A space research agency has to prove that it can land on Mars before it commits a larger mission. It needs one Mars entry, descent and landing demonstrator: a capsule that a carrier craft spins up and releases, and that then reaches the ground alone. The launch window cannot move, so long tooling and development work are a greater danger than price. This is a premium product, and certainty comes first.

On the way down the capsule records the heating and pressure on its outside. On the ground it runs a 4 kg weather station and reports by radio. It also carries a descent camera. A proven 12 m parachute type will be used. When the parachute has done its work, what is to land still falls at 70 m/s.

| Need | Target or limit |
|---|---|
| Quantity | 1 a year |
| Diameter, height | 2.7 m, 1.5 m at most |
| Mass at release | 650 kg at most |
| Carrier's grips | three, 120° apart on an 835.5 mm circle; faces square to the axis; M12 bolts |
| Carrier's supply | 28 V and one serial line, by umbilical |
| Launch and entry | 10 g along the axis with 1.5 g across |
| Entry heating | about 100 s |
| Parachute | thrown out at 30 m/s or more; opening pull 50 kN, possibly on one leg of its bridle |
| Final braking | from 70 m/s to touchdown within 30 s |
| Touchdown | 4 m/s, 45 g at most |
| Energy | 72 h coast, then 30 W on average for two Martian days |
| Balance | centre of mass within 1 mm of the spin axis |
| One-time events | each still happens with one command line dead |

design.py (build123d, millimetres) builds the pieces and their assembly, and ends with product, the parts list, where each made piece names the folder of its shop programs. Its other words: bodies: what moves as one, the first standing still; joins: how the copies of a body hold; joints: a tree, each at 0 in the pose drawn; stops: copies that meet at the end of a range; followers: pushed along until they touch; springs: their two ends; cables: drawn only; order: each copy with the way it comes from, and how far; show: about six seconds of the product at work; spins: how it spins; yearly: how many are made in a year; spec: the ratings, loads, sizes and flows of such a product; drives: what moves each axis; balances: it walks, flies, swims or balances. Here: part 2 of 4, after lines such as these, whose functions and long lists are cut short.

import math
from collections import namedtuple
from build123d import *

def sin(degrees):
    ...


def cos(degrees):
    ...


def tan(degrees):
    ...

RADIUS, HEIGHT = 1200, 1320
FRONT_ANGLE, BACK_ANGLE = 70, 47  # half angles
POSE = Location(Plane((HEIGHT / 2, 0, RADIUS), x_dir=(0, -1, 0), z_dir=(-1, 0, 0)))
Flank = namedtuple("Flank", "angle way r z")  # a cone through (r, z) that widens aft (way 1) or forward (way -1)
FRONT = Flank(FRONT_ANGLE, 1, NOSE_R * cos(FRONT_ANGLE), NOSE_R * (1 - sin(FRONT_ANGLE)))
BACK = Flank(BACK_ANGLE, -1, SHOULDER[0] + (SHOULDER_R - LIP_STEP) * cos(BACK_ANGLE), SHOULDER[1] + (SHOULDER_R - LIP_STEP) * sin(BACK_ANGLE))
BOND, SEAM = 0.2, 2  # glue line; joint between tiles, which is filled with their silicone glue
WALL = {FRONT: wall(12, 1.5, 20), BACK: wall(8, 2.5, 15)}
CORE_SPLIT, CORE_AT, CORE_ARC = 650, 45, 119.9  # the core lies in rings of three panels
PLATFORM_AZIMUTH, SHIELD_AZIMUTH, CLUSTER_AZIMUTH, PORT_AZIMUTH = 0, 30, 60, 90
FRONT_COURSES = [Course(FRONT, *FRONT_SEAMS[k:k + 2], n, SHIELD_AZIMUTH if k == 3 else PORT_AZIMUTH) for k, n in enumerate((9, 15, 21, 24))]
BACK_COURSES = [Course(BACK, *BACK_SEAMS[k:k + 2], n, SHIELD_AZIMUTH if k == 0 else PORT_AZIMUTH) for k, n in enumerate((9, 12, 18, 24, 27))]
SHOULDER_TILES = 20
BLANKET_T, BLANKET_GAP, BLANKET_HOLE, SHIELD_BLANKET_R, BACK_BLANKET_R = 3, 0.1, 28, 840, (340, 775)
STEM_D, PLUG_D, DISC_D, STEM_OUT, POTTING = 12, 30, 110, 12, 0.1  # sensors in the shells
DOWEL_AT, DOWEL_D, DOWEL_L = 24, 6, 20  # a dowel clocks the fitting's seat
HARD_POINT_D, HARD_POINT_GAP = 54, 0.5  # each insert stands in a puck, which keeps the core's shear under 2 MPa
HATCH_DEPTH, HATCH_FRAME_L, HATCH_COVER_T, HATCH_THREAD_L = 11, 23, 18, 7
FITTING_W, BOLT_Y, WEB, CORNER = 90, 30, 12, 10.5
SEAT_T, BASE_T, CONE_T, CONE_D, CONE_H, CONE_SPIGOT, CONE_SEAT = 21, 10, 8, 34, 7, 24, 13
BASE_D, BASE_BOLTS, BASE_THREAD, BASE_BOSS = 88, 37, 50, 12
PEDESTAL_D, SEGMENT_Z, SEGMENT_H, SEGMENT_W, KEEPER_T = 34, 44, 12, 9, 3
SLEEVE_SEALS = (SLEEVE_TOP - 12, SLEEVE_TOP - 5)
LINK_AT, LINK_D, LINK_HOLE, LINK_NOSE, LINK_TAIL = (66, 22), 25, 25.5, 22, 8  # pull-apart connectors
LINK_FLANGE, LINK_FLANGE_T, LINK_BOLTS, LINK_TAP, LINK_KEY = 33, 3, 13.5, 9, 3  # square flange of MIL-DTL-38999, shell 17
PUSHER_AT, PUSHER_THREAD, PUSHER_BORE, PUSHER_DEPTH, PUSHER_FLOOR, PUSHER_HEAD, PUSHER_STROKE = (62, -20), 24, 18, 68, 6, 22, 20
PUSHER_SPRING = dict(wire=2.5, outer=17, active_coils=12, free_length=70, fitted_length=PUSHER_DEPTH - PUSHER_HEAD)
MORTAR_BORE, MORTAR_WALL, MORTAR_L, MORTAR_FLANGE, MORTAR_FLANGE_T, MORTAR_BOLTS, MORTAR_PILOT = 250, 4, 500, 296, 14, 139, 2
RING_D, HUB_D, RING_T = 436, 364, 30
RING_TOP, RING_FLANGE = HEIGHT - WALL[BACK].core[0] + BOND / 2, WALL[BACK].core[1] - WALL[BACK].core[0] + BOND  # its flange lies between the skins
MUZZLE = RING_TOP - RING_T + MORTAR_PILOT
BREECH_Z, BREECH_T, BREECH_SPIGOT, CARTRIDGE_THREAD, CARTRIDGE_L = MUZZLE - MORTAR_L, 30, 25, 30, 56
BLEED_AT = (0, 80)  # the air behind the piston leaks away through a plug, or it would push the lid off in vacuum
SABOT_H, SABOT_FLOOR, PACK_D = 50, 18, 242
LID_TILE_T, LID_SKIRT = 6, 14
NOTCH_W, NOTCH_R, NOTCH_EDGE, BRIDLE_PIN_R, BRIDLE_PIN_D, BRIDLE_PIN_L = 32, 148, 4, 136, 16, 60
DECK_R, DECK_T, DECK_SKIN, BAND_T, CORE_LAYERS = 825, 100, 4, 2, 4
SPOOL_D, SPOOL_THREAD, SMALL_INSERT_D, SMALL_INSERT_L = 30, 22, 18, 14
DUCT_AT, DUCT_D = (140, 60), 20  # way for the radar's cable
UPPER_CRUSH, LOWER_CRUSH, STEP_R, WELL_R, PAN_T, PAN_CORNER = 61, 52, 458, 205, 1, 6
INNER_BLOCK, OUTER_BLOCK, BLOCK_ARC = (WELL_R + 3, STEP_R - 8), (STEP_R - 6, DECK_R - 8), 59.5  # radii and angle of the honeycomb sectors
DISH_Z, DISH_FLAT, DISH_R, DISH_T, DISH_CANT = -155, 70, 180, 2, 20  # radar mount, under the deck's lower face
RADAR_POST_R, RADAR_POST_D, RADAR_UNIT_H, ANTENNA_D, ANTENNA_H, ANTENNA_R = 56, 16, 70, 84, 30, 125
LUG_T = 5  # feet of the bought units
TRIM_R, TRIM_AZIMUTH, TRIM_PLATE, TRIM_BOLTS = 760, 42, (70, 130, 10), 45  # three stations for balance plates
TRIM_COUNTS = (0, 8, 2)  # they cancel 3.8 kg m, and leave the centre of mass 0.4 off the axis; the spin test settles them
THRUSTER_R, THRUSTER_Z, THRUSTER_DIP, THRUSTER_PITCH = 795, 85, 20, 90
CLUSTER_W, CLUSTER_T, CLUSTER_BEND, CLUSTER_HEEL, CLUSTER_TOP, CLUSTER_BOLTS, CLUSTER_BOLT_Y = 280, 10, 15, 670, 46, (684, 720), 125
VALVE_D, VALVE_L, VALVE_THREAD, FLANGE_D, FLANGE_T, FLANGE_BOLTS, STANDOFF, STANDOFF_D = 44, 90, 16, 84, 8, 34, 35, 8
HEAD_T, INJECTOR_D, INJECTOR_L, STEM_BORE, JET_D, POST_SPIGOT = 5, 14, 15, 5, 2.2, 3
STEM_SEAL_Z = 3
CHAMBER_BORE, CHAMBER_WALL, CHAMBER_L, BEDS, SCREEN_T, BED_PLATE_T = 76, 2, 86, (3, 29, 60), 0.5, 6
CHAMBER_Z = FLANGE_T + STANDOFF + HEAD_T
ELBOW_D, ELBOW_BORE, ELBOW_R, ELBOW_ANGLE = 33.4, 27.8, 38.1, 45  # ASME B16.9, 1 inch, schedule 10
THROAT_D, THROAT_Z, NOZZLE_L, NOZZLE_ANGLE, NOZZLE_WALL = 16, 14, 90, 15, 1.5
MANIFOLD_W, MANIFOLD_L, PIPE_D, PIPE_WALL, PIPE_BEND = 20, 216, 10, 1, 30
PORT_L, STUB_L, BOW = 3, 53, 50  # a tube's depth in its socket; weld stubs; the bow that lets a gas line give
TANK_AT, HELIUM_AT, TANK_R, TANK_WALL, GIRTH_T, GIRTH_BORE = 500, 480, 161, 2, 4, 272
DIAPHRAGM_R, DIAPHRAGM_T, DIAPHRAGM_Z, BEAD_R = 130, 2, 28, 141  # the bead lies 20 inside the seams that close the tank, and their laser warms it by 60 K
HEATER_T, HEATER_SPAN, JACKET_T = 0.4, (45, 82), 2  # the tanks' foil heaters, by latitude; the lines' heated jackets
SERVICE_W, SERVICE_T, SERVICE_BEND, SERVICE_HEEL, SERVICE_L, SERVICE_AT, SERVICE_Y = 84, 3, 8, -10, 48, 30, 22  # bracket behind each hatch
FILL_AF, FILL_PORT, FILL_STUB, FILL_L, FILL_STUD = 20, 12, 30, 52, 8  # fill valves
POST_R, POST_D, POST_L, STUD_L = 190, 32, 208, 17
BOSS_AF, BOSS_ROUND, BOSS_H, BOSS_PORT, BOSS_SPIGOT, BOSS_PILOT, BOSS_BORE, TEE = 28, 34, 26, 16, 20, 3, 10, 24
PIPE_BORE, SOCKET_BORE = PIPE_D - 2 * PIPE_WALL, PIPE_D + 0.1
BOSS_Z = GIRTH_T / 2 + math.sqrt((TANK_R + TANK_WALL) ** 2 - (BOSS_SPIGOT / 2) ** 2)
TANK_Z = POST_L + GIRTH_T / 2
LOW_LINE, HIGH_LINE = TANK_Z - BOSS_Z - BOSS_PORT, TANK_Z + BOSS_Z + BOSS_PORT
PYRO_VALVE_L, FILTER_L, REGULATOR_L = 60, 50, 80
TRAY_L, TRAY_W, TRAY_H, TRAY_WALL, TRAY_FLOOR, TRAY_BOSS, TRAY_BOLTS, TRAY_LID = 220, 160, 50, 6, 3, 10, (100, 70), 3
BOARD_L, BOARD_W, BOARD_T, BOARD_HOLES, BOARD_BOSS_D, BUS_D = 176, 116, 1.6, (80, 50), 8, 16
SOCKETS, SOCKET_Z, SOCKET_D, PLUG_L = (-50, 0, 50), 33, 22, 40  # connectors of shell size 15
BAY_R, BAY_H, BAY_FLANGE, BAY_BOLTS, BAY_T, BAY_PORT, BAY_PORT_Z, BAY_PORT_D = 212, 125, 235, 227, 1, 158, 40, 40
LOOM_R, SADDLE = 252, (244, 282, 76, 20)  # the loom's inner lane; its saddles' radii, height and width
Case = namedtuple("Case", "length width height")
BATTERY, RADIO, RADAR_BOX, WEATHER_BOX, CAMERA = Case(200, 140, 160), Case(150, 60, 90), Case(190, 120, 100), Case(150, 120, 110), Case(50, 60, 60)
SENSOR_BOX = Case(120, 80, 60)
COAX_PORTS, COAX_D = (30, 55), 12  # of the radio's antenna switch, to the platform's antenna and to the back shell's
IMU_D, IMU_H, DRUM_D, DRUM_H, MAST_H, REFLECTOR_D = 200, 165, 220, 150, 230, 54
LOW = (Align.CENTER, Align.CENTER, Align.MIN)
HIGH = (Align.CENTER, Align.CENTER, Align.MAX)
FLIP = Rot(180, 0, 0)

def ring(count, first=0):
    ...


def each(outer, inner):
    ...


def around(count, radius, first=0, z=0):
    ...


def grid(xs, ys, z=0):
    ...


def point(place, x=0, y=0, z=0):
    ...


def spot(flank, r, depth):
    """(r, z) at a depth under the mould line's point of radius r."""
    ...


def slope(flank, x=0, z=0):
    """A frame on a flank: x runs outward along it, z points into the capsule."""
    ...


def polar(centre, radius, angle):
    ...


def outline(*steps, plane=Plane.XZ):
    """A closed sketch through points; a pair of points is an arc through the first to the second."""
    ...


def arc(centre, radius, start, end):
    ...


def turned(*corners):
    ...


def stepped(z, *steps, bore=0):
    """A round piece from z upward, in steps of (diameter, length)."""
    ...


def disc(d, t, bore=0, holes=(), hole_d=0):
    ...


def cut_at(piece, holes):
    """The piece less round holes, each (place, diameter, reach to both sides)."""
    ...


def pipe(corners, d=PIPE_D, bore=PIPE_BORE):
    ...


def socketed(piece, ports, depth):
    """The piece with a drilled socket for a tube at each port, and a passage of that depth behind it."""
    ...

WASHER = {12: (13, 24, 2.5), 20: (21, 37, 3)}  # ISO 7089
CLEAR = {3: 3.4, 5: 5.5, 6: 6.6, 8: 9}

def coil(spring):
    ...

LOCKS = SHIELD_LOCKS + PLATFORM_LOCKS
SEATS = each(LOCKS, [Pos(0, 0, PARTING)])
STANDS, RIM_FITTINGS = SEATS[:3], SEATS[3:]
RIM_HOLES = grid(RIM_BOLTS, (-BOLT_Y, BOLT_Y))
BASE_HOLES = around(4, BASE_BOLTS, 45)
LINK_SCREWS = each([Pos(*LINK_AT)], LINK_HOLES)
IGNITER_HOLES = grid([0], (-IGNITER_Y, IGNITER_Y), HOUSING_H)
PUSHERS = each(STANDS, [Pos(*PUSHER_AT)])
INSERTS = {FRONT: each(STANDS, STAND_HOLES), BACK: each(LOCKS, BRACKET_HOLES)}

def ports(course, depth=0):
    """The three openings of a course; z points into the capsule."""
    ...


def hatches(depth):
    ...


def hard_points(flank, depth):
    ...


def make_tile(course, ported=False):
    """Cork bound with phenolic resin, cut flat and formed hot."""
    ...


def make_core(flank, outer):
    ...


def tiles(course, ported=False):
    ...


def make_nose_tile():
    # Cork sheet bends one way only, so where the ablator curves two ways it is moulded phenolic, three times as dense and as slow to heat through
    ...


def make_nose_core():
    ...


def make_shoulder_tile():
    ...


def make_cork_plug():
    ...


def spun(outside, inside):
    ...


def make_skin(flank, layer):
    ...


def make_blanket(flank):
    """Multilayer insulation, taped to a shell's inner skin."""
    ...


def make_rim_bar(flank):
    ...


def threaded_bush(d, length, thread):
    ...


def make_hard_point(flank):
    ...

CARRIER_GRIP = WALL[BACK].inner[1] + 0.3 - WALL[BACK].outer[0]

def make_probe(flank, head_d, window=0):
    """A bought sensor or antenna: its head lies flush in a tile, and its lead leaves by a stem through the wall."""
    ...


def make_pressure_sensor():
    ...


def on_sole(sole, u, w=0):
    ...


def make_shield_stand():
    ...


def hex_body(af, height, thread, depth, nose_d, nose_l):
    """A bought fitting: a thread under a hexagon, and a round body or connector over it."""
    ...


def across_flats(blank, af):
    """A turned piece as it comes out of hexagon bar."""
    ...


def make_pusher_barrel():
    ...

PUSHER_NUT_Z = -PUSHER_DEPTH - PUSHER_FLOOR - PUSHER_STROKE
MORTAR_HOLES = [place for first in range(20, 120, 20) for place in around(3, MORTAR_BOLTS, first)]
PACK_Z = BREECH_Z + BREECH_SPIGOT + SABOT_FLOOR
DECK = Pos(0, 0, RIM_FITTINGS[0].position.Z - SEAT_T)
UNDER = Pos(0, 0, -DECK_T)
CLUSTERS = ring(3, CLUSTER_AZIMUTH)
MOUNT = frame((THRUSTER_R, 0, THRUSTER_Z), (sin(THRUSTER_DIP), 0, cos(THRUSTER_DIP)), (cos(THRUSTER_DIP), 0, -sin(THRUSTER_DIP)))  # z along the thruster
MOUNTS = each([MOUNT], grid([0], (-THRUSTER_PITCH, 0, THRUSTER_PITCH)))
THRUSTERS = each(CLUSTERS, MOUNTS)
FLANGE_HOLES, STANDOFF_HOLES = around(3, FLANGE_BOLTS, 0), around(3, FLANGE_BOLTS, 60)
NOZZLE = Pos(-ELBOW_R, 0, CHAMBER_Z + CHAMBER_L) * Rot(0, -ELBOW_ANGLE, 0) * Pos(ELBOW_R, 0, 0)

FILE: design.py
MANIFOLD = MOUNT * Pos(0, 0, -VALVE_L - MANIFOLD_W / 2)
MANIFOLD_ENDS = [Rot(way * 90, 0, 0) * Pos(0, 0, MANIFOLD_L / 2) for way in (-1, 1)]
CLUSTER_HOLES = grid(CLUSTER_BOLTS, (-CLUSTER_BOLT_Y, CLUSTER_BOLT_Y))
TANKS = each(CLUSTERS, [Pos(TANK_AT, 0, TANK_Z) * Rot(0, 0, 180)])  # x toward the axis
HELIUM = Pos(HELIUM_AT, 0, TANK_Z)
LUGS = around(3, POST_R)
POSTS = each(TANKS + [HELIUM], around(3, POST_R, z=-TANK_Z))
BOSSES = [Pos(0, 0, BOSS_Z), Rot(0, 0, 150) * FLIP * Pos(0, 0, BOSS_Z)]  # gas above, fuel below
BOSS_PORTS = [Rot(0, 0, turn) * Pos(BOSS_AF / 2, 0, BOSS_PORT) * Rot(0, 90, 0) for turn in (-30, 30)]
FUEL_LINE = Pos(TANK_AT + BOSS_AF / 2, 0, LOW_LINE) * Rot(0, 90, 0)
GAS_LINE = Pos(HELIUM_AT - BOSS_AF / 2, 0, LOW_LINE) * Rot(0, -90, 0)
MAIN_R = TANK_AT * cos(60)  # the gas lines join the tanks' tops along two sides of a triangle
TEE_AT, TEE_PORTS = Pos(MAIN_R, 0, HIGH_LINE), [turn * Pos(0, 0, TEE / 2) for turn in (Rot(90, 0, 0), Rot(-90, 0, 0), FLIP)]
STUBS = each(each(TANKS, each(BOSSES[:1], BOSS_PORTS)) + each([TEE_AT], TEE_PORTS[:2]), [Pos(0, 0, -PORT_L)])
MAIN_L = 2 * TANK_AT * sin(60) - BOSS_AF - 2 * (STUB_L - PORT_L)
BRANCH_L = (MAIN_L - TEE) / 2 - (STUB_L - PORT_L)
FEED_END = point(MANIFOLD, PORT_L - MANIFOLD_W / 2)
FEED_PATH = [point(FUEL_LINE, z=PYRO_VALVE_L + FILTER_L), Vector(FEED_END.X - (FEED_END.Z - LOW_LINE) * tan(THRUSTER_DIP), 0, LOW_LINE), FEED_END]
RISER_PATH = [point(GAS_LINE, z=PYRO_VALVE_L + REGULATOR_L), Vector(MAIN_R, 0, LOW_LINE), Vector(MAIN_R, 0, HIGH_LINE - TEE / 2 + PORT_L)]
# A service bracket stands on each tank's upper boss, square to its hatch. It holds that tank's fill valve, and beside it
# the gas side's vent valve, the arming plug or the helium valve. Their tips lie 40 behind the hatch's frame
SERVICE_FOOT, SERVICE_TILT = Pos(0, 0, BOSS_Z + BOSS_H), 90 - BACK_ANGLE
SERVICE_KNEE = BOSS_AF / 2 + SERVICE_BEND * tan(SERVICE_TILT / 2)
SERVICE_PANEL = Pos(SERVICE_KNEE, 0, SERVICE_T) * Rot(0, -SERVICE_TILT, 0)
SERVICE_SEATS = [SERVICE_PANEL * Pos(SERVICE_AT, way * SERVICE_Y) * Rot(0, 0, way * 90) for way in (1, -1)]  # x along the valve's inlet
FUEL_SEATS, (VENT_SEAT, ARMING_SEAT, HELIUM_SEAT) = (each(TANKS, [SERVICE_FOOT * seat]) for seat in SERVICE_SEATS)
FILL_INLET = Pos(FILL_STUB, 0, FILL_PORT) * Rot(0, 90, 0)
HELIUM_FILL = Pos(0, 0, BOSS_Z + BOSS_PORT) * Rot(0, 0, -120) * Rot(0, 90, 0) * Pos(0, 0, BOSS_AF / 2 + STUB_L - PORT_L)


def fill_path():
    """From the lower boss round the tank's side to the fill valve, in the tank's frame."""
    port, inlet, side = BOSSES[1] * BOSS_PORTS[1], SERVICE_FOOT * SERVICE_SEATS[0] * FILL_INLET, TANK_R + 24
    return [point(port, z=-PORT_L), point(port, z=75), Vector(0, side, -85), Vector(0, side, 110), point(inlet, z=60), inlet.position]


def link_path(start, out, end, back):
    """Between two weld stubs, with a straight run in line with each."""
    return [start.position, point(start, z=out), point(end, z=back), end.position]


def bowed(length):
    half, flank = length / 2, 50
    return [Vector(0, way * y, z) for way in (-1, 1) for y, z in ((half, 0), (half - flank, 0), (half - flank - BOW, BOW))[::-way]]


STUB_ENDS = each(STUBS, [Pos(0, 0, STUB_L)])
VENT_PATH = link_path(STUB_ENDS[0], 90, VENT_SEAT * FILL_INLET, 110)
HELIUM_PATH = link_path(HELIUM * HELIUM_FILL, 90, HELIUM_SEAT * FILL_INLET, 90)
TRIMS = around(3, TRIM_R, TRIM_AZIMUTH)
TRIM_HOLES = grid([0], (-TRIM_BOLTS, TRIM_BOLTS))
RADAR_POSTS = each([UNDER * FLIP], around(3, RADAR_POST_R, 60))
DISH = UNDER * Pos(0, 0, DISH_Z)
DISH_CONE = Flank(90 - DISH_CANT, 1, DISH_FLAT, 0)
ANTENNAS = [Pos()] + each(ring(3), [slope(DISH_CONE, *spot(DISH_CONE, ANTENNA_R, 0))])


def sector(azimuth, x, y, turn=0):
    return Rot(0, 0, azimuth) * Pos(x, y, 0) * Rot(0, 0, turn)


def feet(case):
    return grid((-case.length / 2 - 9, case.length / 2 + 9), (10 - case.width / 2, case.width / 2 - 10))


# Bought units on M5 inserts: their places, and the holes in their feet. Each has its connector toward +y
UNITS = {
    "Battery": ([sector(0, 620, -310, 90), sector(120, 410, -150), sector(240, 410, 185, 180)], feet(BATTERY)),
    "Radio": ([sector(0, 0, 150, 180)], feet(RADIO)),
    "Radar processor": ([sector(120, 410, 175, 180)], feet(RADAR_BOX)),
    "Weather unit": ([sector(120, 660, -220)], feet(WEATHER_BOX)),
    "Sensor unit": ([sector(0, 740, -130, 90)], feet(SENSOR_BOX)),
    "Inertial unit": ([sector(120, 665, 240, 180)], around(4, IMU_D / 2 + 9, 45)),
    "UHF antenna": ([sector(240, 665, 225, 180)], around(4, DRUM_D / 2 + 9, 45)),
    "Weather mast": ([sector(0, 660, 290, 90)], around(3, 30, 30)),
    "Camera": ([sector(14, 780, 0, 90)], feet(CAMERA)),
    "Laser reflector": ([sector(240, 755, -110)], around(2, REFLECTOR_D / 2 + 7)),
    "Regulator": ([Pos(point(GAS_LINE, z=PYRO_VALVE_L + REGULATOR_L / 2).X, 0, 0)], around(2, 34, 90)),
}
UNIT_HOLES = [hole for places, holes in UNITS.values() for hole in each(places, holes)]
ACCELEROMETERS = each(CLUSTERS, [Pos(740, 200, 0)])
JUNCTIONS = each(CLUSTERS, [Pos(630, 70, 0)])
COMPUTER, POWER_UNIT = sector(0, 0, -75), sector(240, 570, -210)
TRAYS = [COMPUTER] + [POWER_UNIT * Pos(0, 0, k * TRAY_H) for k in range(4)]  # computer; supply, valves, firing A, firing B
TRAY_HOLES = grid((-TRAY_BOLTS[0], TRAY_BOLTS[0]), (-TRAY_BOLTS[1], TRAY_BOLTS[1]))
BOARD_SCREWS = grid((-BOARD_HOLES[0], BOARD_HOLES[0]), (-BOARD_HOLES[1], BOARD_HOLES[1]))
SOCKET_HOLES = [Pos(x, TRAY_W / 2, SOCKET_Z) * Rot(-90, 0, 0) for x in SOCKETS]
BUS_HOLE = Pos(-BOARD_L / 2 - 6, 0, 0)  # the supply board's leads rise to the three trays over it
STACK_HEADERS = [(BUS_HOLE.position.X + 22 + 16 * k, 0) for k in range(3)]  # the supply board has all three, the boards over it the first
BAY_HOLES = around(6, BAY_BOLTS, 15)
BAY_OUTLET = Rot(0, 0, BAY_PORT) * Pos(BAY_R + BAY_T / 2, 0, BAY_PORT_Z) * Rot(0, 90, 0)
SMALL_INSERTS = UNIT_HOLES + each([COMPUTER, POWER_UNIT], TRAY_HOLES) + BAY_HOLES + ACCELEROMETERS
TOP_SPOOLS = each([DECK.inverse() * place for place in RIM_FITTINGS], each([Pos(0, 0, -SEAT_T)], RIM_HOLES)) + each(CLUSTERS, CLUSTER_HOLES) + POSTS + each(TRIMS, TRIM_HOLES)


def plan(places):
    return [(place.position.X, place.position.Y) for place in places]


# ---- Deck and crushable base
def deck_plate(t, *holes):
    with BuildPart() as plate:
        with BuildSketch():
            Circle(DECK_R - BAND_T - BOND)
            for places, d in (*holes, ([Pos(*DUCT_AT)], DUCT_D)):
                with Locations(*plan(places)):
                    Circle(d / 2, mode=Mode.SUBTRACT)
        extrude(amount=t)
    return plate.part


def make_deck_top():
    return deck_plate(DECK_SKIN, (TOP_SPOOLS, CLEAR[8]), (SMALL_INSERTS, CLEAR[5]))


def make_deck_bottom():
    return deck_plate(DECK_SKIN, (RADAR_POSTS, CLEAR[8]))


CORE_T = DECK_T - 2 * DECK_SKIN
LAYER_T = CORE_T / CORE_LAYERS


def make_deck_core():
    return deck_plate(LAYER_T, (TOP_SPOOLS + RADAR_POSTS, SPOOL_D + POTTING))


def make_top_deck_core():
    return deck_plate(LAYER_T, (TOP_SPOOLS + RADAR_POSTS, SPOOL_D + POTTING), (SMALL_INSERTS, SMALL_INSERT_D + POTTING))


def make_deck_band():
    with BuildPart() as band:
        revolve(outline((DECK_R - BAND_T, 0), (DECK_R, 0), (DECK_R, DECK_T), (DECK_R - BAND_T, DECK_T), plane=Plane.XZ.rotated((0, 0, -CORE_ARC / 2))), Axis.Z, CORE_ARC)
    return band.part


def make_spool():
    # It is bonded between the skins
    return turned((8, 0, 0.5), (SPOOL_D, 0, 0.3), (SPOOL_D, -CORE_T, 0.8), (0, -CORE_T), (0, -SPOOL_THREAD), (8, -SPOOL_THREAD))


def make_deck_insert():
    return threaded_bush(SMALL_INSERT_D, SMALL_INSERT_L, 5)


# The lower step's honeycomb crushes at 85 kN and its pan's wall at 18: they stop 280 kg from 4 m/s in 22 mm, at 38 g. The radar's lowest antenna has 45 mm
# The crush layers' tops, under the deck's lower face: two at full width, two in the lower step
CRUSH_TOPS = [0, -UPPER_CRUSH - PAN_T, -2 * (UPPER_CRUSH + PAN_T), -2 * (UPPER_CRUSH + PAN_T) - LOWER_CRUSH - PAN_T]
PAN_FLOOR = CRUSH_TOPS[3] - LOWER_CRUSH


def make_crush_block(radii, height):
    # Its cells stand along z and are not drawn
    with BuildPart() as block:
        revolve(outline((radii[0], 0), (radii[1], 0), (radii[1], height), (radii[0], height)), Axis.Z, BLOCK_ARC)
    return block.part


def crush_blocks(height, layers):
    return [DECK * UNDER * turn * Pos(0, 0, CRUSH_TOPS[k] - height) for k in layers for turn in ring(6, 30 * k)]


def make_septum(radius):
    return disc(2 * radius, PAN_T, 2 * WELL_R)


def pan_runs(t):
    step, r = CRUSH_TOPS[2] + PAN_T, PAN_CORNER
    return [(WELL_R, PAN_FLOOR - t), ((STEP_R - PAN_T - r, PAN_FLOOR + r), r + t, -90, 0), ((STEP_R + r, step - PAN_T - r), r + PAN_T - t, 180, 90),
            ((DECK_R - PAN_T - r, step + r), r + t, -90, 0), (DECK_R - PAN_T + t, 0)]


def make_crush_pan():
    return spun(pan_runs(PAN_T), pan_runs(0))


def make_trim_plate():
    return plate(*TRIM_PLATE, 6, TRIM_HOLES, CLEAR[8] + 1)


# ---- Radar
def dish_runs(t):
    r = 20
    centre = (DISH_FLAT - r * tan(DISH_CANT / 2), r)
    return [((STEM_D + POTTING) / 2, t), (centre, r - t, -90, DISH_CANT - 90), spot(DISH_CONE, DISH_R, t)]


DISH_HOLES = [(place, STEM_D + POTTING, 6) for place in ANTENNAS[1:]] + [(place, CLEAR[8], 6) for place in around(3, RADAR_POST_R, 60)]


def make_radar_dish():
    return cut_at(spun(dish_runs(0), dish_runs(DISH_T)), DISH_HOLES)


def make_radar_antenna():
    return turned((0, -ANTENNA_H), (ANTENNA_D, -ANTENNA_H, 2), (ANTENNA_D, -12), (24, -6), (24, 0), (STEM_D, 0), (STEM_D, 22), (0, 22))


def post(d, length, stud):
    return turned((0, -stud), (8, -stud, 0.9), (8, -2.5), (6.2, -2.5), (6.2, 0), (d, 0, 0.5), (d, length, 0.5), (8, length, 0.5), (8, length - SPOOL_THREAD), (0, length - SPOOL_THREAD))


RADAR_POST_L = -DISH_Z - DISH_T - LUG_T


RADAR_TOMMY_HOLE = Pos(0, 0, RADAR_POST_L - 40) * Rot(90, 0, 0)


def make_radar_post():
    return cut_at(post(RADAR_POST_D, RADAR_POST_L, STUD_L + LUG_T), [(RADAR_TOMMY_HOLE, 5, RADAR_POST_D)])


def make_radar_transceiver():
    with BuildPart() as unit:
        Cylinder(RADAR_POST_R + 12, LUG_T, align=LOW)
        Cylinder(RADAR_POST_R - 11, RADAR_UNIT_H, align=LOW)
        with Locations(*around(3, RADAR_POST_R, 60)):
            Hole(CLEAR[8] / 2, LUG_T)
        with Locations((0, 0), *plan(around(3, 30))):
            Cylinder(5, RADAR_UNIT_H + 10, align=LOW)
        with Locations(Pos(0, 0, RADAR_UNIT_H / 2) * Rot(0, 90, 0)):
            Cylinder(7, RADAR_POST_R, align=LOW)
    return unit.part


CLUSTER_KNEE = THRUSTER_R - THRUSTER_Z * tan(THRUSTER_DIP)


def make_cluster_bracket():
    outer, bend = CLUSTER_BEND + CLUSTER_T, 90 - THRUSTER_DIP
    centre = (CLUSTER_KNEE - outer * tan(bend / 2), outer)
    top = [point(MOUNT, CLUSTER_TOP, 0, z) for z in (0, -CLUSTER_T)]
    with BuildPart() as bracket:
        extrude(outline((CLUSTER_HEEL, 0), polar(centre, outer, -90), arc(centre, outer, -90, bend - 90), *[(p.X, p.Z) for p in top],
                        polar(centre, CLUSTER_BEND, bend - 90), arc(centre, CLUSTER_BEND, bend - 90, -90), (CLUSTER_HEEL, CLUSTER_T)), CLUSTER_W / 2, both=True)
        for places, d in ((CLUSTER_HOLES, CLEAR[8]), (MOUNTS, VALVE_D + 1), (each(MOUNTS, FLANGE_HOLES), CLEAR[5])):
            with Locations(*places):
                Hole(d / 2, CLUSTER_T + 1)
    return bracket.part


VALVE_LEAD = Pos(0, 0, -VALVE_L + 20) * Rot(0, -90, 0) * Pos(0, 0, VALVE_D / 2 - 1)


def make_thruster_valve():
    with BuildPart() as valve:
        add(stepped(-VALVE_L - PORT_L, (PIPE_D, 8 + PORT_L), (VALVE_D - 12, 22), (VALVE_D, VALVE_L - 30), (VALVE_THREAD, FLANGE_T), bore=STEM_BORE))  # M16 x 1.5
        with Locations((0, 0, FLANGE_T)):
            Hole(4.05, 12)
        with Locations((0, 0, STEM_SEAL_Z)):
            Cylinder(5.2, 2, mode=Mode.SUBTRACT)  # for an O-ring 8 x 1.5
        with Locations(VALVE_LEAD):
            Cylinder(5, 10, align=HIGH)
    return valve.part


def make_thruster_flange():
    return cut_at(disc(FLANGE_D, FLANGE_T, VALVE_THREAD), [(place, 5, FLANGE_T) for place in FLANGE_HOLES + STANDOFF_HOLES])  # three M5, three for the posts


def make_heat_post():
    return turned((0, -4), (4.95, -4, 0.4), (4.95, 0), (STANDOFF_D, 0, 0.3), (STANDOFF_D, STANDOFF, 0.3), (4.95, STANDOFF), (4.95, STANDOFF + POST_SPIGOT, 0.4), (0, STANDOFF + POST_SPIGOT))


POST_SEATS = each(STANDOFF_HOLES, [Pos(0, 0, -HEAD_T) * FLIP])
INJECTOR_JETS = [turn * Pos(0, 0, INJECTOR_L - 7) * Rot(0, 60, 0) for turn in ring(3)]


def injector_blank():
    stem, spigot = -HEAD_T - STANDOFF - 8, CHAMBER_BORE - 0.06
    return turned((STEM_BORE, stem), (8, stem, 0.5), (8, -HEAD_T), (FLANGE_D - 4, -HEAD_T, 0.5), (FLANGE_D - 4, 0, 0.5), (spigot, 0), (spigot, BEDS[0], 0.5), (INJECTOR_D, BEDS[0]),
                  (INJECTOR_D, INJECTOR_L, 1), (0, INJECTOR_L), (0, INJECTOR_L - 6), (STEM_BORE, INJECTOR_L - 6))


def make_injector():
    # Its stem plugs into the valve's seal; three slanted passages spray the upper bed
    with BuildPart() as injector:
        add(injector_blank())
        with Locations(*INJECTOR_JETS):
            Cylinder(JET_D / 2, INJECTOR_D, align=LOW, mode=Mode.SUBTRACT)
        with Locations(*POST_SEATS):
            Hole(2.5, POST_SPIGOT + 0.5)
    return injector.part


def make_chamber():
    d, ledge = CHAMBER_BORE + 2 * CHAMBER_WALL, BEDS[2] + BED_PLATE_T
    return turned((CHAMBER_BORE, 0, 0.5), (d, 0), (d, ledge + 2), (ELBOW_D, ledge + 17), (ELBOW_D, CHAMBER_L), (ELBOW_BORE, CHAMBER_L), (ELBOW_BORE, ledge + 14), (CHAMBER_BORE - 4, ledge), (CHAMBER_BORE, ledge))


def make_upper_bed():
    d = CHAMBER_BORE - 0.2
    return turned((INJECTOR_D + 1, BEDS[0]), (d, BEDS[0]), (d, BEDS[1]), (0, BEDS[1]), (0, INJECTOR_L + 0.5), (INJECTOR_D + 1, INJECTOR_L + 0.5))


def make_lower_bed():
    return disc(CHAMBER_BORE - 0.2, BEDS[2] - BEDS[1] - 2 * SCREEN_T)


def make_bed_screen():
    return disc(CHAMBER_BORE - 0.2, SCREEN_T)


def make_bed_plate():
    return disc(CHAMBER_BORE - 0.2, BED_PLATE_T, 6, [place for k in (1, 2, 3) for place in around(6 * k, 10 * k)], 6)


HEATER_Z, HEATER_L = 20, 30


def make_bed_heater():
    d = CHAMBER_BORE + 2 * CHAMBER_WALL
    return disc(d + 8, HEATER_L, d + 0.1)


def make_elbow():
    with BuildPart() as elbow:
        with BuildSketch():
            Circle(ELBOW_D / 2)
            Circle(ELBOW_BORE / 2, mode=Mode.SUBTRACT)
        revolve(axis=Axis((-ELBOW_R, 0, 0), (0, -1, 0)), revolution_arc=ELBOW_ANGLE)
    return elbow.part


def make_nozzle():
    bell = lambda z: THROAT_D + 2 * (z - THROAT_Z) * tan(NOZZLE_ANGLE)
    waist = THROAT_Z + (ELBOW_D - THROAT_D - 2 * NOZZLE_WALL) / 2 / tan(NOZZLE_ANGLE)
    return turned((ELBOW_BORE, 0), (ELBOW_D, 0), (ELBOW_D, waist), (bell(NOZZLE_L) + 2 * NOZZLE_WALL, NOZZLE_L), (bell(NOZZLE_L), NOZZLE_L), (THROAT_D, THROAT_Z), (THROAT_D, THROAT_Z - 3))


# ---- Tanks and lines
MANIFOLD_PORTS = [Pos(0, y, MANIFOLD_W / 2) for y in (-THRUSTER_PITCH, 0, THRUSTER_PITCH)] + [Rot(0, -90, 0) * Pos(0, 0, MANIFOLD_W / 2)]


def make_manifold():
    with BuildPart() as manifold:
        Box(MANIFOLD_W, MANIFOLD_L, MANIFOLD_W)
        for places, d, depth in ((MANIFOLD_ENDS, 9, MANIFOLD_L / 2), (MANIFOLD_ENDS, 10, 11)):  # M10 x 1 at both ends
            with Locations(*places):
                Hole(d / 2, depth)
    return socketed(manifold.part, MANIFOLD_PORTS, MANIFOLD_W / 2)


def make_pressure_transducer():
    return hex_body(17, 8, 10, 8, 16, 34)


def make_test_valve():
    return hex_body(14, 8, 10, 8, 11, 22)


def tank_runs(radius):
    return [((0, 0), radius, math.degrees(math.acos((BOSS_SPIGOT + 0.1) / 2 / radius)), 0)]


def make_tank_dome():
    return spun(tank_runs(TANK_R + TANK_WALL), tank_runs(TANK_R))


def make_tank_blanket():
    skin, centre, step = TANK_R + TANK_WALL + BLANKET_GAP, (0, 0), HEATER_SPAN[0] - 1
    return spun([(centre, skin + BLANKET_T, 75, 1)], [(centre, skin + HEATER_T, 75, step), (centre, skin, step, 1)])


def make_tank_heater():
    # It lies under the blanket, round the outlet
    return spun(*[[((0, 0), TANK_R + TANK_WALL + 0.05 + t, *HEATER_SPAN[::-1])] for t in (HEATER_T, 0)])


def make_diaphragm():
    # Its bead is vulcanised round the girth ring's edge. 15 l lie under it as drawn; the helium rolls it through the ring and stretches it by a sixth onto the lower dome
    face, inner, outer = GIRTH_T / 2, DIAPHRAGM_R, DIAPHRAGM_R + DIAPHRAGM_T
    bead, edge = face + DIAPHRAGM_T, GIRTH_BORE / 2
    with BuildPart() as diaphragm:
        revolve(outline((0, DIAPHRAGM_Z + outer), arc((0, DIAPHRAGM_Z), outer, 90, 0), (outer, bead), (BEAD_R, bead), (BEAD_R, face), (edge, face), (edge, -face), (BEAD_R, -face), (BEAD_R, -bead),
                        (inner + bead, -bead), arc((inner + bead, 0), bead, 270, 180), (inner, DIAPHRAGM_Z), arc((0, DIAPHRAGM_Z), inner, 0, 90)), Axis.Z)
    return diaphragm.part


def girth(inner):
    with BuildSketch() as sketch:
        Circle(TANK_R + 9)
        with Locations(*around(3, POST_R - POST_D / 2)):
            SlotCenterToCenter(POST_D, POST_D)
        Circle(inner, mode=Mode.SUBTRACT)
        with Locations(*LUGS):
            Circle(CLEAR[8] / 2, mode=Mode.SUBTRACT)
    return sketch.sketch


def make_girth_ring():
    with BuildPart() as piece:
        extrude(girth(GIRTH_BORE / 2), GIRTH_T)
    return piece.part


def tank_boss_blank():
    return turned((BOSS_BORE, -BOSS_PILOT), (BOSS_SPIGOT, -BOSS_PILOT, 0.5), (BOSS_SPIGOT, 0), (BOSS_ROUND, 0), (BOSS_ROUND, BOSS_H), (0, BOSS_H), (0, BOSS_PORT + 5), (BOSS_BORE, BOSS_PORT + 5))


def make_tank_boss():
    return socketed(across_flats(tank_boss_blank(), BOSS_AF), BOSS_PORTS, BOSS_AF / 2)


def make_weld_stub():
    return stepped(0, (PIPE_D, STUB_L), bore=PIPE_BORE)


def make_service_bracket():
    centre, end = (BOSS_AF / 2, SERVICE_T + SERVICE_BEND), SERVICE_TILT - 90
    top, outer = [on_sole(SERVICE_PANEL, SERVICE_L, w) for w in (-SERVICE_T, 0)], SERVICE_BEND + SERVICE_T
    with BuildPart() as bracket:
        extrude(outline((SERVICE_HEEL, 0), polar(centre, outer, -90), arc(centre, outer, -90, end), *top,
                        polar(centre, SERVICE_BEND, end), arc(centre, SERVICE_BEND, end, -90), (SERVICE_HEEL, SERVICE_T)), SERVICE_W / 2, both=True)
        with Locations(*SERVICE_SEATS):
            Hole(CLEAR[FILL_STUD] / 2, SERVICE_T + 1)
    return bracket.part


def make_helium_tank():
    reach = BOSS_AF / 2 + STUB_L - PORT_L
    with BuildPart() as tank:
        Sphere(TANK_R + 4)
        extrude(girth(TANK_R), GIRTH_T / 2, both=True)
        Box(BOSS_AF, BOSS_AF, 2 * (BOSS_Z + BOSS_H))
        with Locations(HELIUM_FILL):
            Cylinder(PIPE_D / 2, reach, align=HIGH)
            Cylinder(PIPE_BORE / 2, reach, align=HIGH, mode=Mode.SUBTRACT)
        Sphere(TANK_R - 6, mode=Mode.SUBTRACT)
        Cylinder(BOSS_BORE / 2, 2 * (BOSS_Z + BOSS_PORT) + BOSS_BORE, mode=Mode.SUBTRACT)
    return socketed(tank.part, [HELIUM.inverse() * GAS_LINE], BOSS_AF / 2)


TOMMY_HOLE = Pos(0, 0, POST_L / 2) * Rot(90, 0, 0)


def make_tank_post():
    return cut_at(post(POST_D, POST_L, STUD_L), [(TOMMY_HOLE, 8, POST_D)])


PYRO_LEAD = Pos(0, 0, PYRO_VALVE_L / 2) * Rot(-90, 0, 0) * Pos(0, 0, 34)


def make_pyro_valve():
    # It is shut until fired; its passage is drawn open
    with BuildPart() as valve:
        add(stepped(-PORT_L, (PIPE_D, 14 + PORT_L), (24, PYRO_VALVE_L - 28), (PIPE_D, 14), bore=PIPE_BORE))
        with Locations(PYRO_LEAD):
            Cylinder(7, 26, align=HIGH)
    return valve.part


def make_filter():
    return stepped(0, (PIPE_D, 12), (26, FILTER_L - 24), (PIPE_D, 12), bore=PIPE_BORE)


def make_fill_valve():
    # An angle valve on a stud, with its cap; a spanner holds its hexagon while the hose is coupled
    with BuildPart() as valve:
        add(hex_body(FILL_AF, 2 * FILL_PORT, FILL_STUD, 12, 14, FILL_L - 2 * FILL_PORT).rotate(Axis.Z, 30))
        with Locations(FILL_INLET):
            Cylinder(PIPE_D / 2, FILL_STUB, align=HIGH)
            Cylinder(PIPE_BORE / 2, FILL_STUB, align=HIGH, mode=Mode.SUBTRACT)
    return valve.part


def make_relief_valve():
    # It holds the tanks, which yield at 68 bar, under 36 with the regulator stuck open
    with BuildPart() as valve:
        add(stepped(0, (PIPE_D, 15), (26, 40), (18, 8)))
        Cylinder(PIPE_BORE / 2, 20, align=LOW, mode=Mode.SUBTRACT)
    return valve.part


def make_regulator():
    with BuildPart() as regulator:
        Box(30, 84, LUG_T, align=LOW)
        Box(REGULATOR_L - 30, 40, LOW_LINE + 20, align=LOW)
        with Locations(Pos(0, 0, LOW_LINE) * Rot(0, 90, 0)):
            Cylinder(PIPE_D / 2, REGULATOR_L)
            Hole(PIPE_BORE / 2, REGULATOR_L)
        with Locations(*UNITS["Regulator"][1]):
            Hole(CLEAR[5] / 2, LUG_T)
    return regulator.part


def make_feed_pipe():
    return pipe(FEED_PATH)


def make_fill_pipe():
    return pipe(fill_path())


def make_vent_pipe():
    return pipe(VENT_PATH)


def make_helium_pipe():
    return pipe(HELIUM_PATH)


def make_gas_riser():
    return pipe(RISER_PATH)


def make_gas_main(length):
    # Its ends are faced to fit between the stubs, and its bow takes up what is left
    return pipe(bowed(length))


def make_gas_tee():
    with BuildPart() as tee:
        Box(TEE - 4, TEE, TEE)
    return socketed(tee.part, TEE_PORTS, TEE / 2)


def jacket_path(corners):
    """Along a pipe, short of its welds."""
    return [corners[0] + (corners[1] - corners[0]).normalized() * 14, *corners[1:-1], corners[-1] + (corners[-2] - corners[-1]).normalized() * 14]


def make_line_heater(corners):
    return pipe(jacket_path(corners), PIPE_D + 2 * JACKET_T, PIPE_D + 0.1)


def make_filter_heater():
    return stepped(12, (26 + 2 * JACKET_T, FILTER_L - 24), bore=26.1)


def make_manifold_heater():
    with BuildPart() as strip:
        Box(MANIFOLD_W - 2, MANIFOLD_L - 16, JACKET_T, align=LOW)
    return strip.part

# ---- Avionics
def make_tray():
    with BuildPart() as tray:
        with BuildSketch():
            RectangleRounded(TRAY_L, TRAY_W, 10)
        extrude(amount=TRAY_H)
        with BuildSketch(Plane.XY.offset(TRAY_FLOOR)) as room:
            Rectangle(TRAY_L - 2 * TRAY_WALL, TRAY_W - 2 * TRAY_WALL)
            with Locations(*TRAY_HOLES):
                RectangleRounded(16, 16, 2, mode=Mode.SUBTRACT)
            fillet([v for v in room.vertices() if abs(v.X) > TRAY_L / 2 - TRAY_WALL - 0.1 or abs(v.Y) > TRAY_W / 2 - TRAY_WALL - 0.1], 8.5)
        extrude(amount=TRAY_H, mode=Mode.SUBTRACT)
        with Locations(*BOARD_SCREWS):
            Cylinder(BOARD_BOSS_D / 2, TRAY_BOSS, align=LOW)
        for places, d, depth in ((BOARD_SCREWS, 3, TRAY_BOSS + 1), (TRAY_HOLES, CLEAR[5], TRAY_H), (SOCKET_HOLES, SOCKET_D, TRAY_WALL + 1), ([BUS_HOLE], BUS_D, TRAY_FLOOR)):
            with Locations(*places):
                Hole(d / 2, depth)
    return tray.part


def plate(length, width, t, corner, holes, d):
    with BuildPart() as piece:
        with BuildSketch():
            RectangleRounded(length, width, corner)
            with Locations(*holes):
                Circle(d / 2, mode=Mode.SUBTRACT)
        extrude(amount=t)
    return piece.part


def make_tray_lid():
    return plate(TRAY_L, TRAY_W, TRAY_LID, 10, TRAY_HOLES, CLEAR[5])


def make_board():
    return plate(BOARD_L, BOARD_W, BOARD_T, 3, BOARD_SCREWS, 3.2)


def make_socket():
    return stepped(-12, (SOCKET_D - 3, 6), (SOCKET_D, TRAY_WALL), (SOCKET_D + 6, 3), (SOCKET_D, 11))


def make_plug():
    return turned((SOCKET_D + 0.1, 3), (SOCKET_D + 6, 3), (SOCKET_D + 6, 22, 1), (SOCKET_D, 22), (SOCKET_D - 5, PLUG_L), (0, PLUG_L), (0, 14), (SOCKET_D + 0.1, 14))


ARMING_H = 20


def make_arming_socket():
    # Its lead leaves sideways, toward +x
    return stepped(-12, (FILL_STUD, 12), (SOCKET_D + 6, ARMING_H + 3), (SOCKET_D, 11))


def bay_runs(t):
    return [(0, BAY_H - BAY_T + t), ((BAY_R - 12, BAY_H - BAY_T - 12), 12 + t, 90, 0), ((BAY_R + BAY_T + 4, BAY_T + 4), 4 + BAY_T - t, 180, 270), (BAY_FLANGE, t)]


BAY_CUTS = [(place, CLEAR[5], 4) for place in BAY_HOLES] + [(BAY_OUTLET, BAY_PORT_D, 6)]


def make_bay_cover():
    return cut_at(spun(bay_runs(BAY_T), bay_runs(0)), BAY_CUTS)


def make_grommet():
    return stepped(-5, (BAY_PORT_D + 4, 3.5), (BAY_PORT_D, 2), (BAY_PORT_D + 4, 3.5), bore=BAY_PORT_D - 10)


def make_tray_grommet():
    return stepped(-2, (BUS_D + 1.2, 2), (BUS_D, TRAY_FLOOR), (BUS_D + 3, 2), bore=BUS_D - 4)


def make_duct_bush():
    return stepped(-LAYER_T, (DUCT_D - POTTING, LAYER_T), (DUCT_D + 6, 2), bore=DUCT_D - 4)


def make_saddle():
    inner, outer, height, width = SADDLE
    with BuildPart() as saddle:
        with BuildLine(Plane.XZ):
            FilletPolyline((inner, 0.5), (outer, 0.5), (outer, height), (inner, height), radius=2.5)
        with BuildSketch(Plane.YZ.offset(inner)):
            Rectangle(width, 1, align=(Align.CENTER, Align.MIN))
        sweep()
    return saddle.part


LEAD_Z, LEAD_L = 30, 18  # a bought unit's connector


def bought_unit(body, foot, holes, reach):
    """A body on a foot with its screw holes; its connector ends at y = reach."""
    with BuildPart() as unit:
        add(body)
        extrude(foot, LUG_T)
        if reach:
            with Locations(Pos(0, reach, LEAD_Z) * Rot(-90, 0, 0)):
                Cylinder(9, LEAD_L + 2, align=HIGH)
        with Locations(*holes):
            Hole(CLEAR[5] / 2, LUG_T)
    return unit.part


def cased(case):
    with BuildPart() as body:
        Box(*case, align=LOW)
        chamfer(body.edges().group_by(Axis.Z)[-1], 3)
    return body.part


def make_box_unit(case):
    return bought_unit(cased(case), RectangleRounded(case.length + 36, case.width, 3), feet(case), case.width / 2 + LEAD_L)


def make_radio():
    unit = make_box_unit(RADIO)
    with BuildPart() as radio:
        add(unit)
        with Locations(*[Pos(x, RADIO.width / 2, LEAD_Z) * Rot(-90, 0, 0) for x in COAX_PORTS]):
            Cylinder(COAX_D / 2, LEAD_L, align=LOW)
    return radio.part


def round_unit(name, d, reach, *corners):
    return bought_unit(turned((0, 0), *corners), Circle(d / 2 + 16), UNITS[name][1], reach)


def make_inertial_unit():
    return round_unit("Inertial unit", IMU_D, IMU_D / 2 + LEAD_L, (IMU_D, 0), (IMU_D, IMU_H, 20), (0, IMU_H))


def make_uhf_antenna():
    return round_unit("UHF antenna", DRUM_D, DRUM_D / 2 + LEAD_L, (DRUM_D, 0), (DRUM_D, DRUM_H, 6), (0, DRUM_H))


def make_weather_mast():
    return round_unit("Weather mast", 44, 22 + LEAD_L, (44, 0), (44, 50, 3), (16, 50), (16, MAST_H - 70), (40, MAST_H - 70), (40, MAST_H - 40), (16, MAST_H - 40), (16, MAST_H - 20), (30, MAST_H - 20), (30, MAST_H), (0, MAST_H))


def make_laser_reflector():
    return round_unit("Laser reflector", REFLECTOR_D - 4, 0, (REFLECTOR_D, 0), (REFLECTOR_D, 10), (REFLECTOR_D * 0.7, 19), (REFLECTOR_D * 0.3, 24), (0, 24))


def make_camera():
    # Its lens looks forward, past the deck's rim
    case = make_box_unit(CAMERA)
    with BuildPart() as camera:
        add(case)
        with Locations((0, -CAMERA.width, CAMERA.height / 2)):
            Box(CAMERA.length - 6, CAMERA.width + 20, CAMERA.height - 20)
        with Locations((0, -CAMERA.width - 16, 12)):
            Cylinder(16, 40, align=HIGH)
    return camera.part


def make_accelerometer():
    return hex_body(22, 20, 5, 12, 8, 8)


JUNCTION = Case(30, 50, 26)


def make_junction():
    return cased(JUNCTION)


# ---- Where each copy lies in the capsule
def on_deck(places, offset=Pos()):
    return each([DECK], each(places, [offset]))


def lifted(places, z):
    return each(places, [Pos(0, 0, z)])


ALL_INSERTS = INSERTS[FRONT] + INSERTS[BACK]
CARRIERS = each(ports(BACK_COURSES[0], WALL[BACK].outer[0]), [FLIP])
SMALL_PORTS, DISC_PORTS, RIM_PORTS = (ports(course) for course in BACK_COURSES[1:4])
TILE_NAMES = {**{course: f"Front tile {k}" for course, k in zip(FRONT_COURSES, "ABCD")}, **{course: f"Back tile {k}" for course, k in zip(BACK_COURSES, "ABCDE")}}
BOARDS = on_deck(TRAYS, Pos(0, 0, TRAY_BOSS))
STACK_H = 4 * TRAY_H + TRAY_LID
SEGMENTS = each(LOCKS, around(3, 0, z=SEGMENT_Z))
DOMES = on_deck(each(TANKS, [Pos(), FLIP]), Pos(0, 0, GIRTH_T / 2))
CHAMBERS = on_deck(THRUSTERS, Pos(0, 0, CHAMBER_Z))
TRIM_SCREWS = {"Long trim screw": 1, "Short trim screw": 2}  # their stations
TRIM_SCREW_L = {name: TRIM_COUNTS[k] * TRIM_PLATE[2] + 20 for name, k in TRIM_SCREWS.items()}

SHIELD_AT = {
    "Front outer skin": [Pos()], "Front inner skin": [Pos()], "Nose core": [Pos()], "Nose tile": [Pos()], "Shield blanket": [Pos()],
    "Front inner core": ring(3, CORE_AT), "Front outer core": ring(3, CORE_AT), "Front rim bar": ring(3), "Front hard point": hard_points(FRONT, WALL[FRONT].inner[0] - HARD_POINT_GAP),
    "Shoulder tile": ring(SHOULDER_TILES),
    **{TILE_NAMES[course] + " ported" * ported: tiles(course, ported) for course in FRONT_COURSES for ported in (False, True)},
    "Cork plug": ports(FRONT_COURSES[3]),
    "Front thermal plug": ports(FRONT_COURSES[0]) + ports(FRONT_COURSES[2]),
    "Pressure sensor": ports(FRONT_COURSES[1]) + [Pos(0, 0, 0.1)],
    "Shield stand": STANDS, "Pusher barrel": PUSHERS, "Pusher spring": lifted(PUSHERS, -PUSHER_DEPTH),
}
BACK_AT = {
    "Back outer skin": [Pos()], "Back inner skin": [Pos()], "Apex tile": [Pos()], "Rim seal": [Pos()], "Back blanket": [Pos()],
    "Carrier pad": ring(3, SHIELD_AZIMUTH), "Back top core": ring(3, SHIELD_AZIMUTH + 60),
    "Apex core": [Pos()], "Back inner core": ring(3, CORE_AT), "Back outer core": ring(3, CORE_AT), "Back rim bar": ring(3), "Back hard point": hard_points(BACK, WALL[BACK].inner[0] - HARD_POINT_GAP),
    "Hatch frame": hatches(HATCH_DEPTH), "Hatch cover": hatches(HATCH_DEPTH), "Vent": ports(BACK_COURSES[4]),
    **{TILE_NAMES[course] + " ported" * ported: tiles(course, ported) for course in BACK_COURSES for ported in (False, True) if tiles(course, ported)},
    "Back thermal plug": RIM_PORTS + SMALL_PORTS[:1], "Sun sensor": SMALL_PORTS[1:2], "Calorimeter": SMALL_PORTS[2:],
    "Shell antenna": DISC_PORTS[:1], "Umbilical socket": DISC_PORTS[1:2], "Radiometer": DISC_PORTS[2:],
    "Carrier dowel": each(CARRIERS, [Pos(DOWEL_AT, 0, -DOWEL_L / 2 - 0.5)]),
    "Carrier fitting": CARRIERS, "Carrier washer": each(CARRIERS, [FLIP * Pos(0, 0, CARRIER_GRIP)]), "Carrier nut": each(CARRIERS, [FLIP * Pos(0, 0, CARRIER_GRIP + WASHER[20][2])]),
    "Lock bracket": LOCKS, "Link plug": each(LOCKS, [Pos(*LINK_AT) * FLIP]), "Plug screw": each(LOCKS, each(LINK_SCREWS, [FLIP * Pos(0, 0, LINK_FLANGE_T)])),
    "Lock base": LOCKS, "Lock housing": LOCKS, "Keeper": lifted(LOCKS, SEGMENT_Z + SEGMENT_H),
    "Lock spring": lifted(LOCKS, BASE_BOSS), "Igniter": each(LOCKS, IGNITER_HOLES), "Lock screw": each(LOCKS, each(BASE_HOLES, [FLIP * Pos(0, 0, BASE_T)])),
    "Apex ring": [Pos(0, 0, RING_TOP - RING_T)], "Mortar tube": [Pos(0, 0, MUZZLE)], "Mortar flange": [Pos(0, 0, MUZZLE)], "Breech": [Pos(0, 0, BREECH_Z)], "Cartridge": [Pos(0, 0, BREECH_Z - BREECH_T) * FLIP],
    "Bleed plug": [Pos(*BLEED_AT, BREECH_Z - BREECH_T) * FLIP], "Mortar screw": each(lifted(MORTAR_HOLES, MUZZLE - MORTAR_FLANGE_T), [FLIP]),
    "Bridle pin": each(around(3, BRIDLE_PIN_R, z=MUZZLE + BRIDLE_PIN_D / 2 + 0.05), [Rot(90, 0, 0) * Pos(0, 0, -BRIDLE_PIN_L / 2)]),
}
PARACHUTE_AT = {
    "Sabot": [Pos(0, 0, PACK_Z - SABOT_FLOOR)], "Sabot seal": [Pos(0, 0, PACK_Z - SABOT_FLOOR / 2)], "Parachute pack": [Pos(0, 0, PACK_Z)],
    "Mortar lid": [Pos(0, 0, RING_TOP)], "Lid tile": [Pos(0, 0, HEIGHT - LID_TILE_T)],
}
PLATFORM_AT = {
    "Deck top": [DECK * Pos(0, 0, -DECK_SKIN)], "Deck bottom": [DECK * UNDER], "Deck band": each([DECK * UNDER], ring(3)),
    "Deck core": [DECK * UNDER * Pos(0, 0, DECK_SKIN + k * LAYER_T) for k in range(CORE_LAYERS - 1)], "Top deck core": [DECK * Pos(0, 0, -DECK_SKIN - LAYER_T)],
    "Spool": on_deck(TOP_SPOOLS + RADAR_POSTS, Pos(0, 0, -DECK_SKIN)), "Deck insert": on_deck(SMALL_INSERTS, Pos(0, 0, -DECK_SKIN)),
    "Outer crush block": crush_blocks(UPPER_CRUSH, (0, 1)), "Inner crush block": crush_blocks(UPPER_CRUSH, (0, 1)),
    "Lower crush block": crush_blocks(LOWER_CRUSH, (2, 3)),
    "Wide septum": [DECK * UNDER * Pos(0, 0, CRUSH_TOPS[1])], "Narrow septum": [DECK * UNDER * Pos(0, 0, z) for z in CRUSH_TOPS[2:]], "Crush pan": [DECK * UNDER],
    "Radar transceiver": [DECK * UNDER * FLIP], "Radar post": on_deck(RADAR_POSTS, Pos(0, 0, LUG_T)), "Radar dish": [DECK * DISH],
    "Dish screw": on_deck(RADAR_POSTS, Pos(0, 0, -DISH_Z)), "Radar antenna": each([DECK * DISH], ANTENNAS),
    "Antenna nut": [DECK * DISH * place * Pos(0, 0, DISH_T + 0.15 * (k > 0)) for k, place in enumerate(ANTENNAS)],
    "Rim fitting": RIM_FITTINGS, "Rim screw": each(RIM_FITTINGS, RIM_HOLES),
    "Cluster bracket": on_deck(CLUSTERS), "Cluster screw": on_deck(each(CLUSTERS, CLUSTER_HOLES), Pos(0, 0, CLUSTER_T)),
    "Thruster valve": on_deck(THRUSTERS), "Stem seal": on_deck(THRUSTERS, Pos(0, 0, STEM_SEAL_Z)), "Thruster flange": on_deck(THRUSTERS), "Heat post": on_deck(each(THRUSTERS, STANDOFF_HOLES), Pos(0, 0, FLANGE_T)),
    "Thruster screw": on_deck(each(THRUSTERS, FLANGE_HOLES), FLIP * Pos(0, 0, CLUSTER_T)),
    "Injector": CHAMBERS, "Chamber": CHAMBERS, "Upper bed": CHAMBERS, "Bed screen": each(CHAMBERS, [Pos(0, 0, BEDS[1]), Pos(0, 0, BEDS[2] - SCREEN_T)]), "Lower bed": lifted(CHAMBERS, BEDS[1] + SCREEN_T),
    "Bed plate": lifted(CHAMBERS, BEDS[2]), "Bed heater": lifted(CHAMBERS, HEATER_Z), "Elbow": lifted(CHAMBERS, CHAMBER_L), "Nozzle": on_deck(THRUSTERS, NOZZLE),
    "Manifold": on_deck(CLUSTERS, MANIFOLD), "Pressure transducer": on_deck(CLUSTERS, MANIFOLD * MANIFOLD_ENDS[1]), "Test valve": on_deck(CLUSTERS, MANIFOLD * MANIFOLD_ENDS[0]),
    "Girth ring": on_deck(TANKS, Pos(0, 0, -GIRTH_T / 2)), "Diaphragm": on_deck(TANKS),
    "Tank dome": DOMES, "Tank blanket": DOMES, "Tank boss": on_deck(each(TANKS, BOSSES)),
    "Service bracket": on_deck(TANKS, SERVICE_FOOT), "Fill valve": on_deck(FUEL_SEATS + [VENT_SEAT]), "Helium valve": on_deck([HELIUM_SEAT]), "Arming socket": on_deck([ARMING_SEAT]),
    "Service nut": on_deck(each(TANKS, each([SERVICE_FOOT], SERVICE_SEATS)), FLIP * Pos(0, 0, SERVICE_T)), "Arming plug": on_deck([ARMING_SEAT], Pos(0, 0, ARMING_H)),
    "Fill pipe": on_deck(TANKS), "Vent pipe": [DECK], "Helium pipe": [DECK], "Weld stub": on_deck(STUBS), "Relief valve": on_deck(STUB_ENDS[3:4]),
    "Tank heater": DOMES[1::2], "Fill heater": on_deck(TANKS), "Feed heater": on_deck(CLUSTERS), "Filter heater": on_deck(CLUSTERS, FUEL_LINE * Pos(0, 0, PYRO_VALVE_L)),
    "Manifold heater": on_deck(CLUSTERS, MANIFOLD * FLIP * Pos(0, 0, MANIFOLD_W / 2)),
    "Pyro valve": on_deck(CLUSTERS, FUEL_LINE) + [DECK * GAS_LINE],
    "Filter": on_deck(CLUSTERS, FUEL_LINE * Pos(0, 0, PYRO_VALVE_L)), "Feed pipe": on_deck(CLUSTERS),
    "Helium tank": [DECK * HELIUM], "Tank post": on_deck(POSTS), "Tank screw": on_deck(POSTS, Pos(0, 0, POST_L + GIRTH_T)),
    "Gas riser": [DECK], "Gas tee": [DECK * TEE_AT],
    "Gas main": on_deck(around(3, MAIN_R, z=HIGH_LINE)[2:]), "Gas branch": on_deck(grid([MAIN_R], ((BRANCH_L - MAIN_L) / 2, (MAIN_L - BRANCH_L) / 2), HIGH_LINE)),
    "Trim plate": on_deck([place * Pos(0, 0, k * TRIM_PLATE[2]) for place, count in zip(TRIMS, TRIM_COUNTS) for k in range(count)]),
    **{name: on_deck(each([TRIMS[k]], TRIM_HOLES), Pos(0, 0, TRIM_COUNTS[k] * TRIM_PLATE[2])) for name, k in TRIM_SCREWS.items()},
    **{name: on_deck(places) for name, (places, holes) in UNITS.items()},
    "Unit screw": on_deck(UNIT_HOLES, Pos(0, 0, LUG_T)), "Accelerometer": on_deck(ACCELEROMETERS), "Junction": on_deck(JUNCTIONS),
    "Tray": on_deck(TRAYS), "Tray lid": on_deck([TRAYS[0], TRAYS[-1]], Pos(0, 0, TRAY_H)),
    "Computer board": BOARDS[:1], "Supply board": BOARDS[1:2], "Valve board": BOARDS[2:3], "Firing board": BOARDS[3:],
    "Board screw": lifted(each(BOARDS, BOARD_SCREWS), BOARD_T), "Socket": on_deck(each(TRAYS, SOCKET_HOLES)), "Plug": on_deck(each(TRAYS, SOCKET_HOLES)),
    "Computer screw": on_deck(each([COMPUTER], TRAY_HOLES), Pos(0, 0, TRAY_H + TRAY_LID)),
    "Stack rod": on_deck(each([POWER_UNIT], TRAY_HOLES), Pos(0, 0, STACK_H + 8)), "Stack nut": on_deck(each([POWER_UNIT], TRAY_HOLES), Pos(0, 0, STACK_H)),
    "Bay cover": [DECK], "Bay screw": on_deck(BAY_HOLES, Pos(0, 0, BAY_T)), "Grommet": [DECK * BAY_OUTLET * Pos(0, 0, 0.2)], "Loom saddle": on_deck(CLUSTERS),
    "Tray grommet": on_deck(TRAYS[2:], BUS_HOLE), "Duct bush": on_deck([Pos(*DUCT_AT)]) + on_deck([Pos(*DUCT_AT)], UNDER * FLIP),
}
# At each lock these stay with the body that leaves: the first three with the shield, the others with the platform
LEAVING_AT = {
    "Shear cone": SEATS, "Link socket": each(SEATS, [Pos(*LINK_AT)]), "Lock pin": LOCKS,
    "Socket screw": each(SEATS, lifted(LINK_SCREWS, LINK_FLANGE_T)),
    "Pin washer": each(SEATS, [FLIP * Pos(0, 0, SEAT_T)]), "Pin nut": each(SEATS, [FLIP * Pos(0, 0, SEAT_T + WASHER[12][2])]),
}
AT = {
    **SHIELD_AT, **BACK_AT, **PARACHUTE_AT, **PLATFORM_AT, **LEAVING_AT,
    "Shell insert": ALL_INSERTS, "Foot screw": lifted(ALL_INSERTS, WEB),
    "Lock sleeve": LOCKS, "Sleeve seal": each(LOCKS, [Pos(0, 0, z) for z in SLEEVE_SEALS]), "Segment": SEGMENTS,
    "Pusher plunger": PUSHERS, "Pusher nut": each(PUSHERS, [Pos(0, 0, PUSHER_NUT_Z) * FLIP]),
}


def copies(name, piece):
    return [POSE * place * piece for place in AT[name]]


if __name__ == "__main__":
    assembly = Compound(children=[
        *copies("Front outer skin", make_skin(FRONT, "outer")),  # Front outer skin
        *copies("Front inner skin", make_skin(FRONT, "inner")),  # Front inner skin
        *copies("Nose core", make_nose_core()),  # Nose core
        *copies("Nose tile", make_nose_tile()),  # Nose tile
        *copies("Shield blanket", make_blanket(FRONT)),  # Shield blanket
        *copies("Front inner core", make_core(FRONT, False)),  # Front inner core
        *copies("Front outer core", make_core(FRONT, True)),  # Front outer core
        *copies("Front rim bar", make_rim_bar(FRONT)),  # Front rim bar
        *copies("Front hard point", make_hard_point(FRONT)),  # Front hard point
        *copies("Shoulder tile", make_shoulder_tile()),  # Shoulder tile
        *copies("Front tile A", make_tile(FRONT_COURSES[0])),  # Front tile A
        *copies("Front tile A ported", make_tile(FRONT_COURSES[0], True)),  # Front tile A ported
        *copies("Front tile B", make_tile(FRONT_COURSES[1])),  # Front tile B
        *copies("Front tile B ported", make_tile(FRONT_COURSES[1], True)),  # Front tile B ported
        *copies("Front tile C", make_tile(FRONT_COURSES[2])),  # Front tile C
        *copies("Front tile C ported", make_tile(FRONT_COURSES[2], True)),  # Front tile C ported
        *copies("Front tile D", make_tile(FRONT_COURSES[3])),  # Front tile D
        *copies("Front tile D ported", make_tile(FRONT_COURSES[3], True)),  # Front tile D ported
        *copies("Cork plug", make_cork_plug()),  # Cork plug
        *copies("Front thermal plug", make_probe(FRONT, PLUG_D)),  # Front thermal plug
        *copies("Pressure sensor", make_pressure_sensor()),  # Pressure sensor
        *copies("Shield stand", make_shield_stand()),  # Shield stand
        *copies("Pusher barrel", make_pusher_barrel()),  # Pusher barrel
        *copies("Pusher spring", coil(PUSHER_SPRING)),  # Pusher spring
        *copies("Back outer skin", make_skin(BACK, "outer")),  # Back outer skin
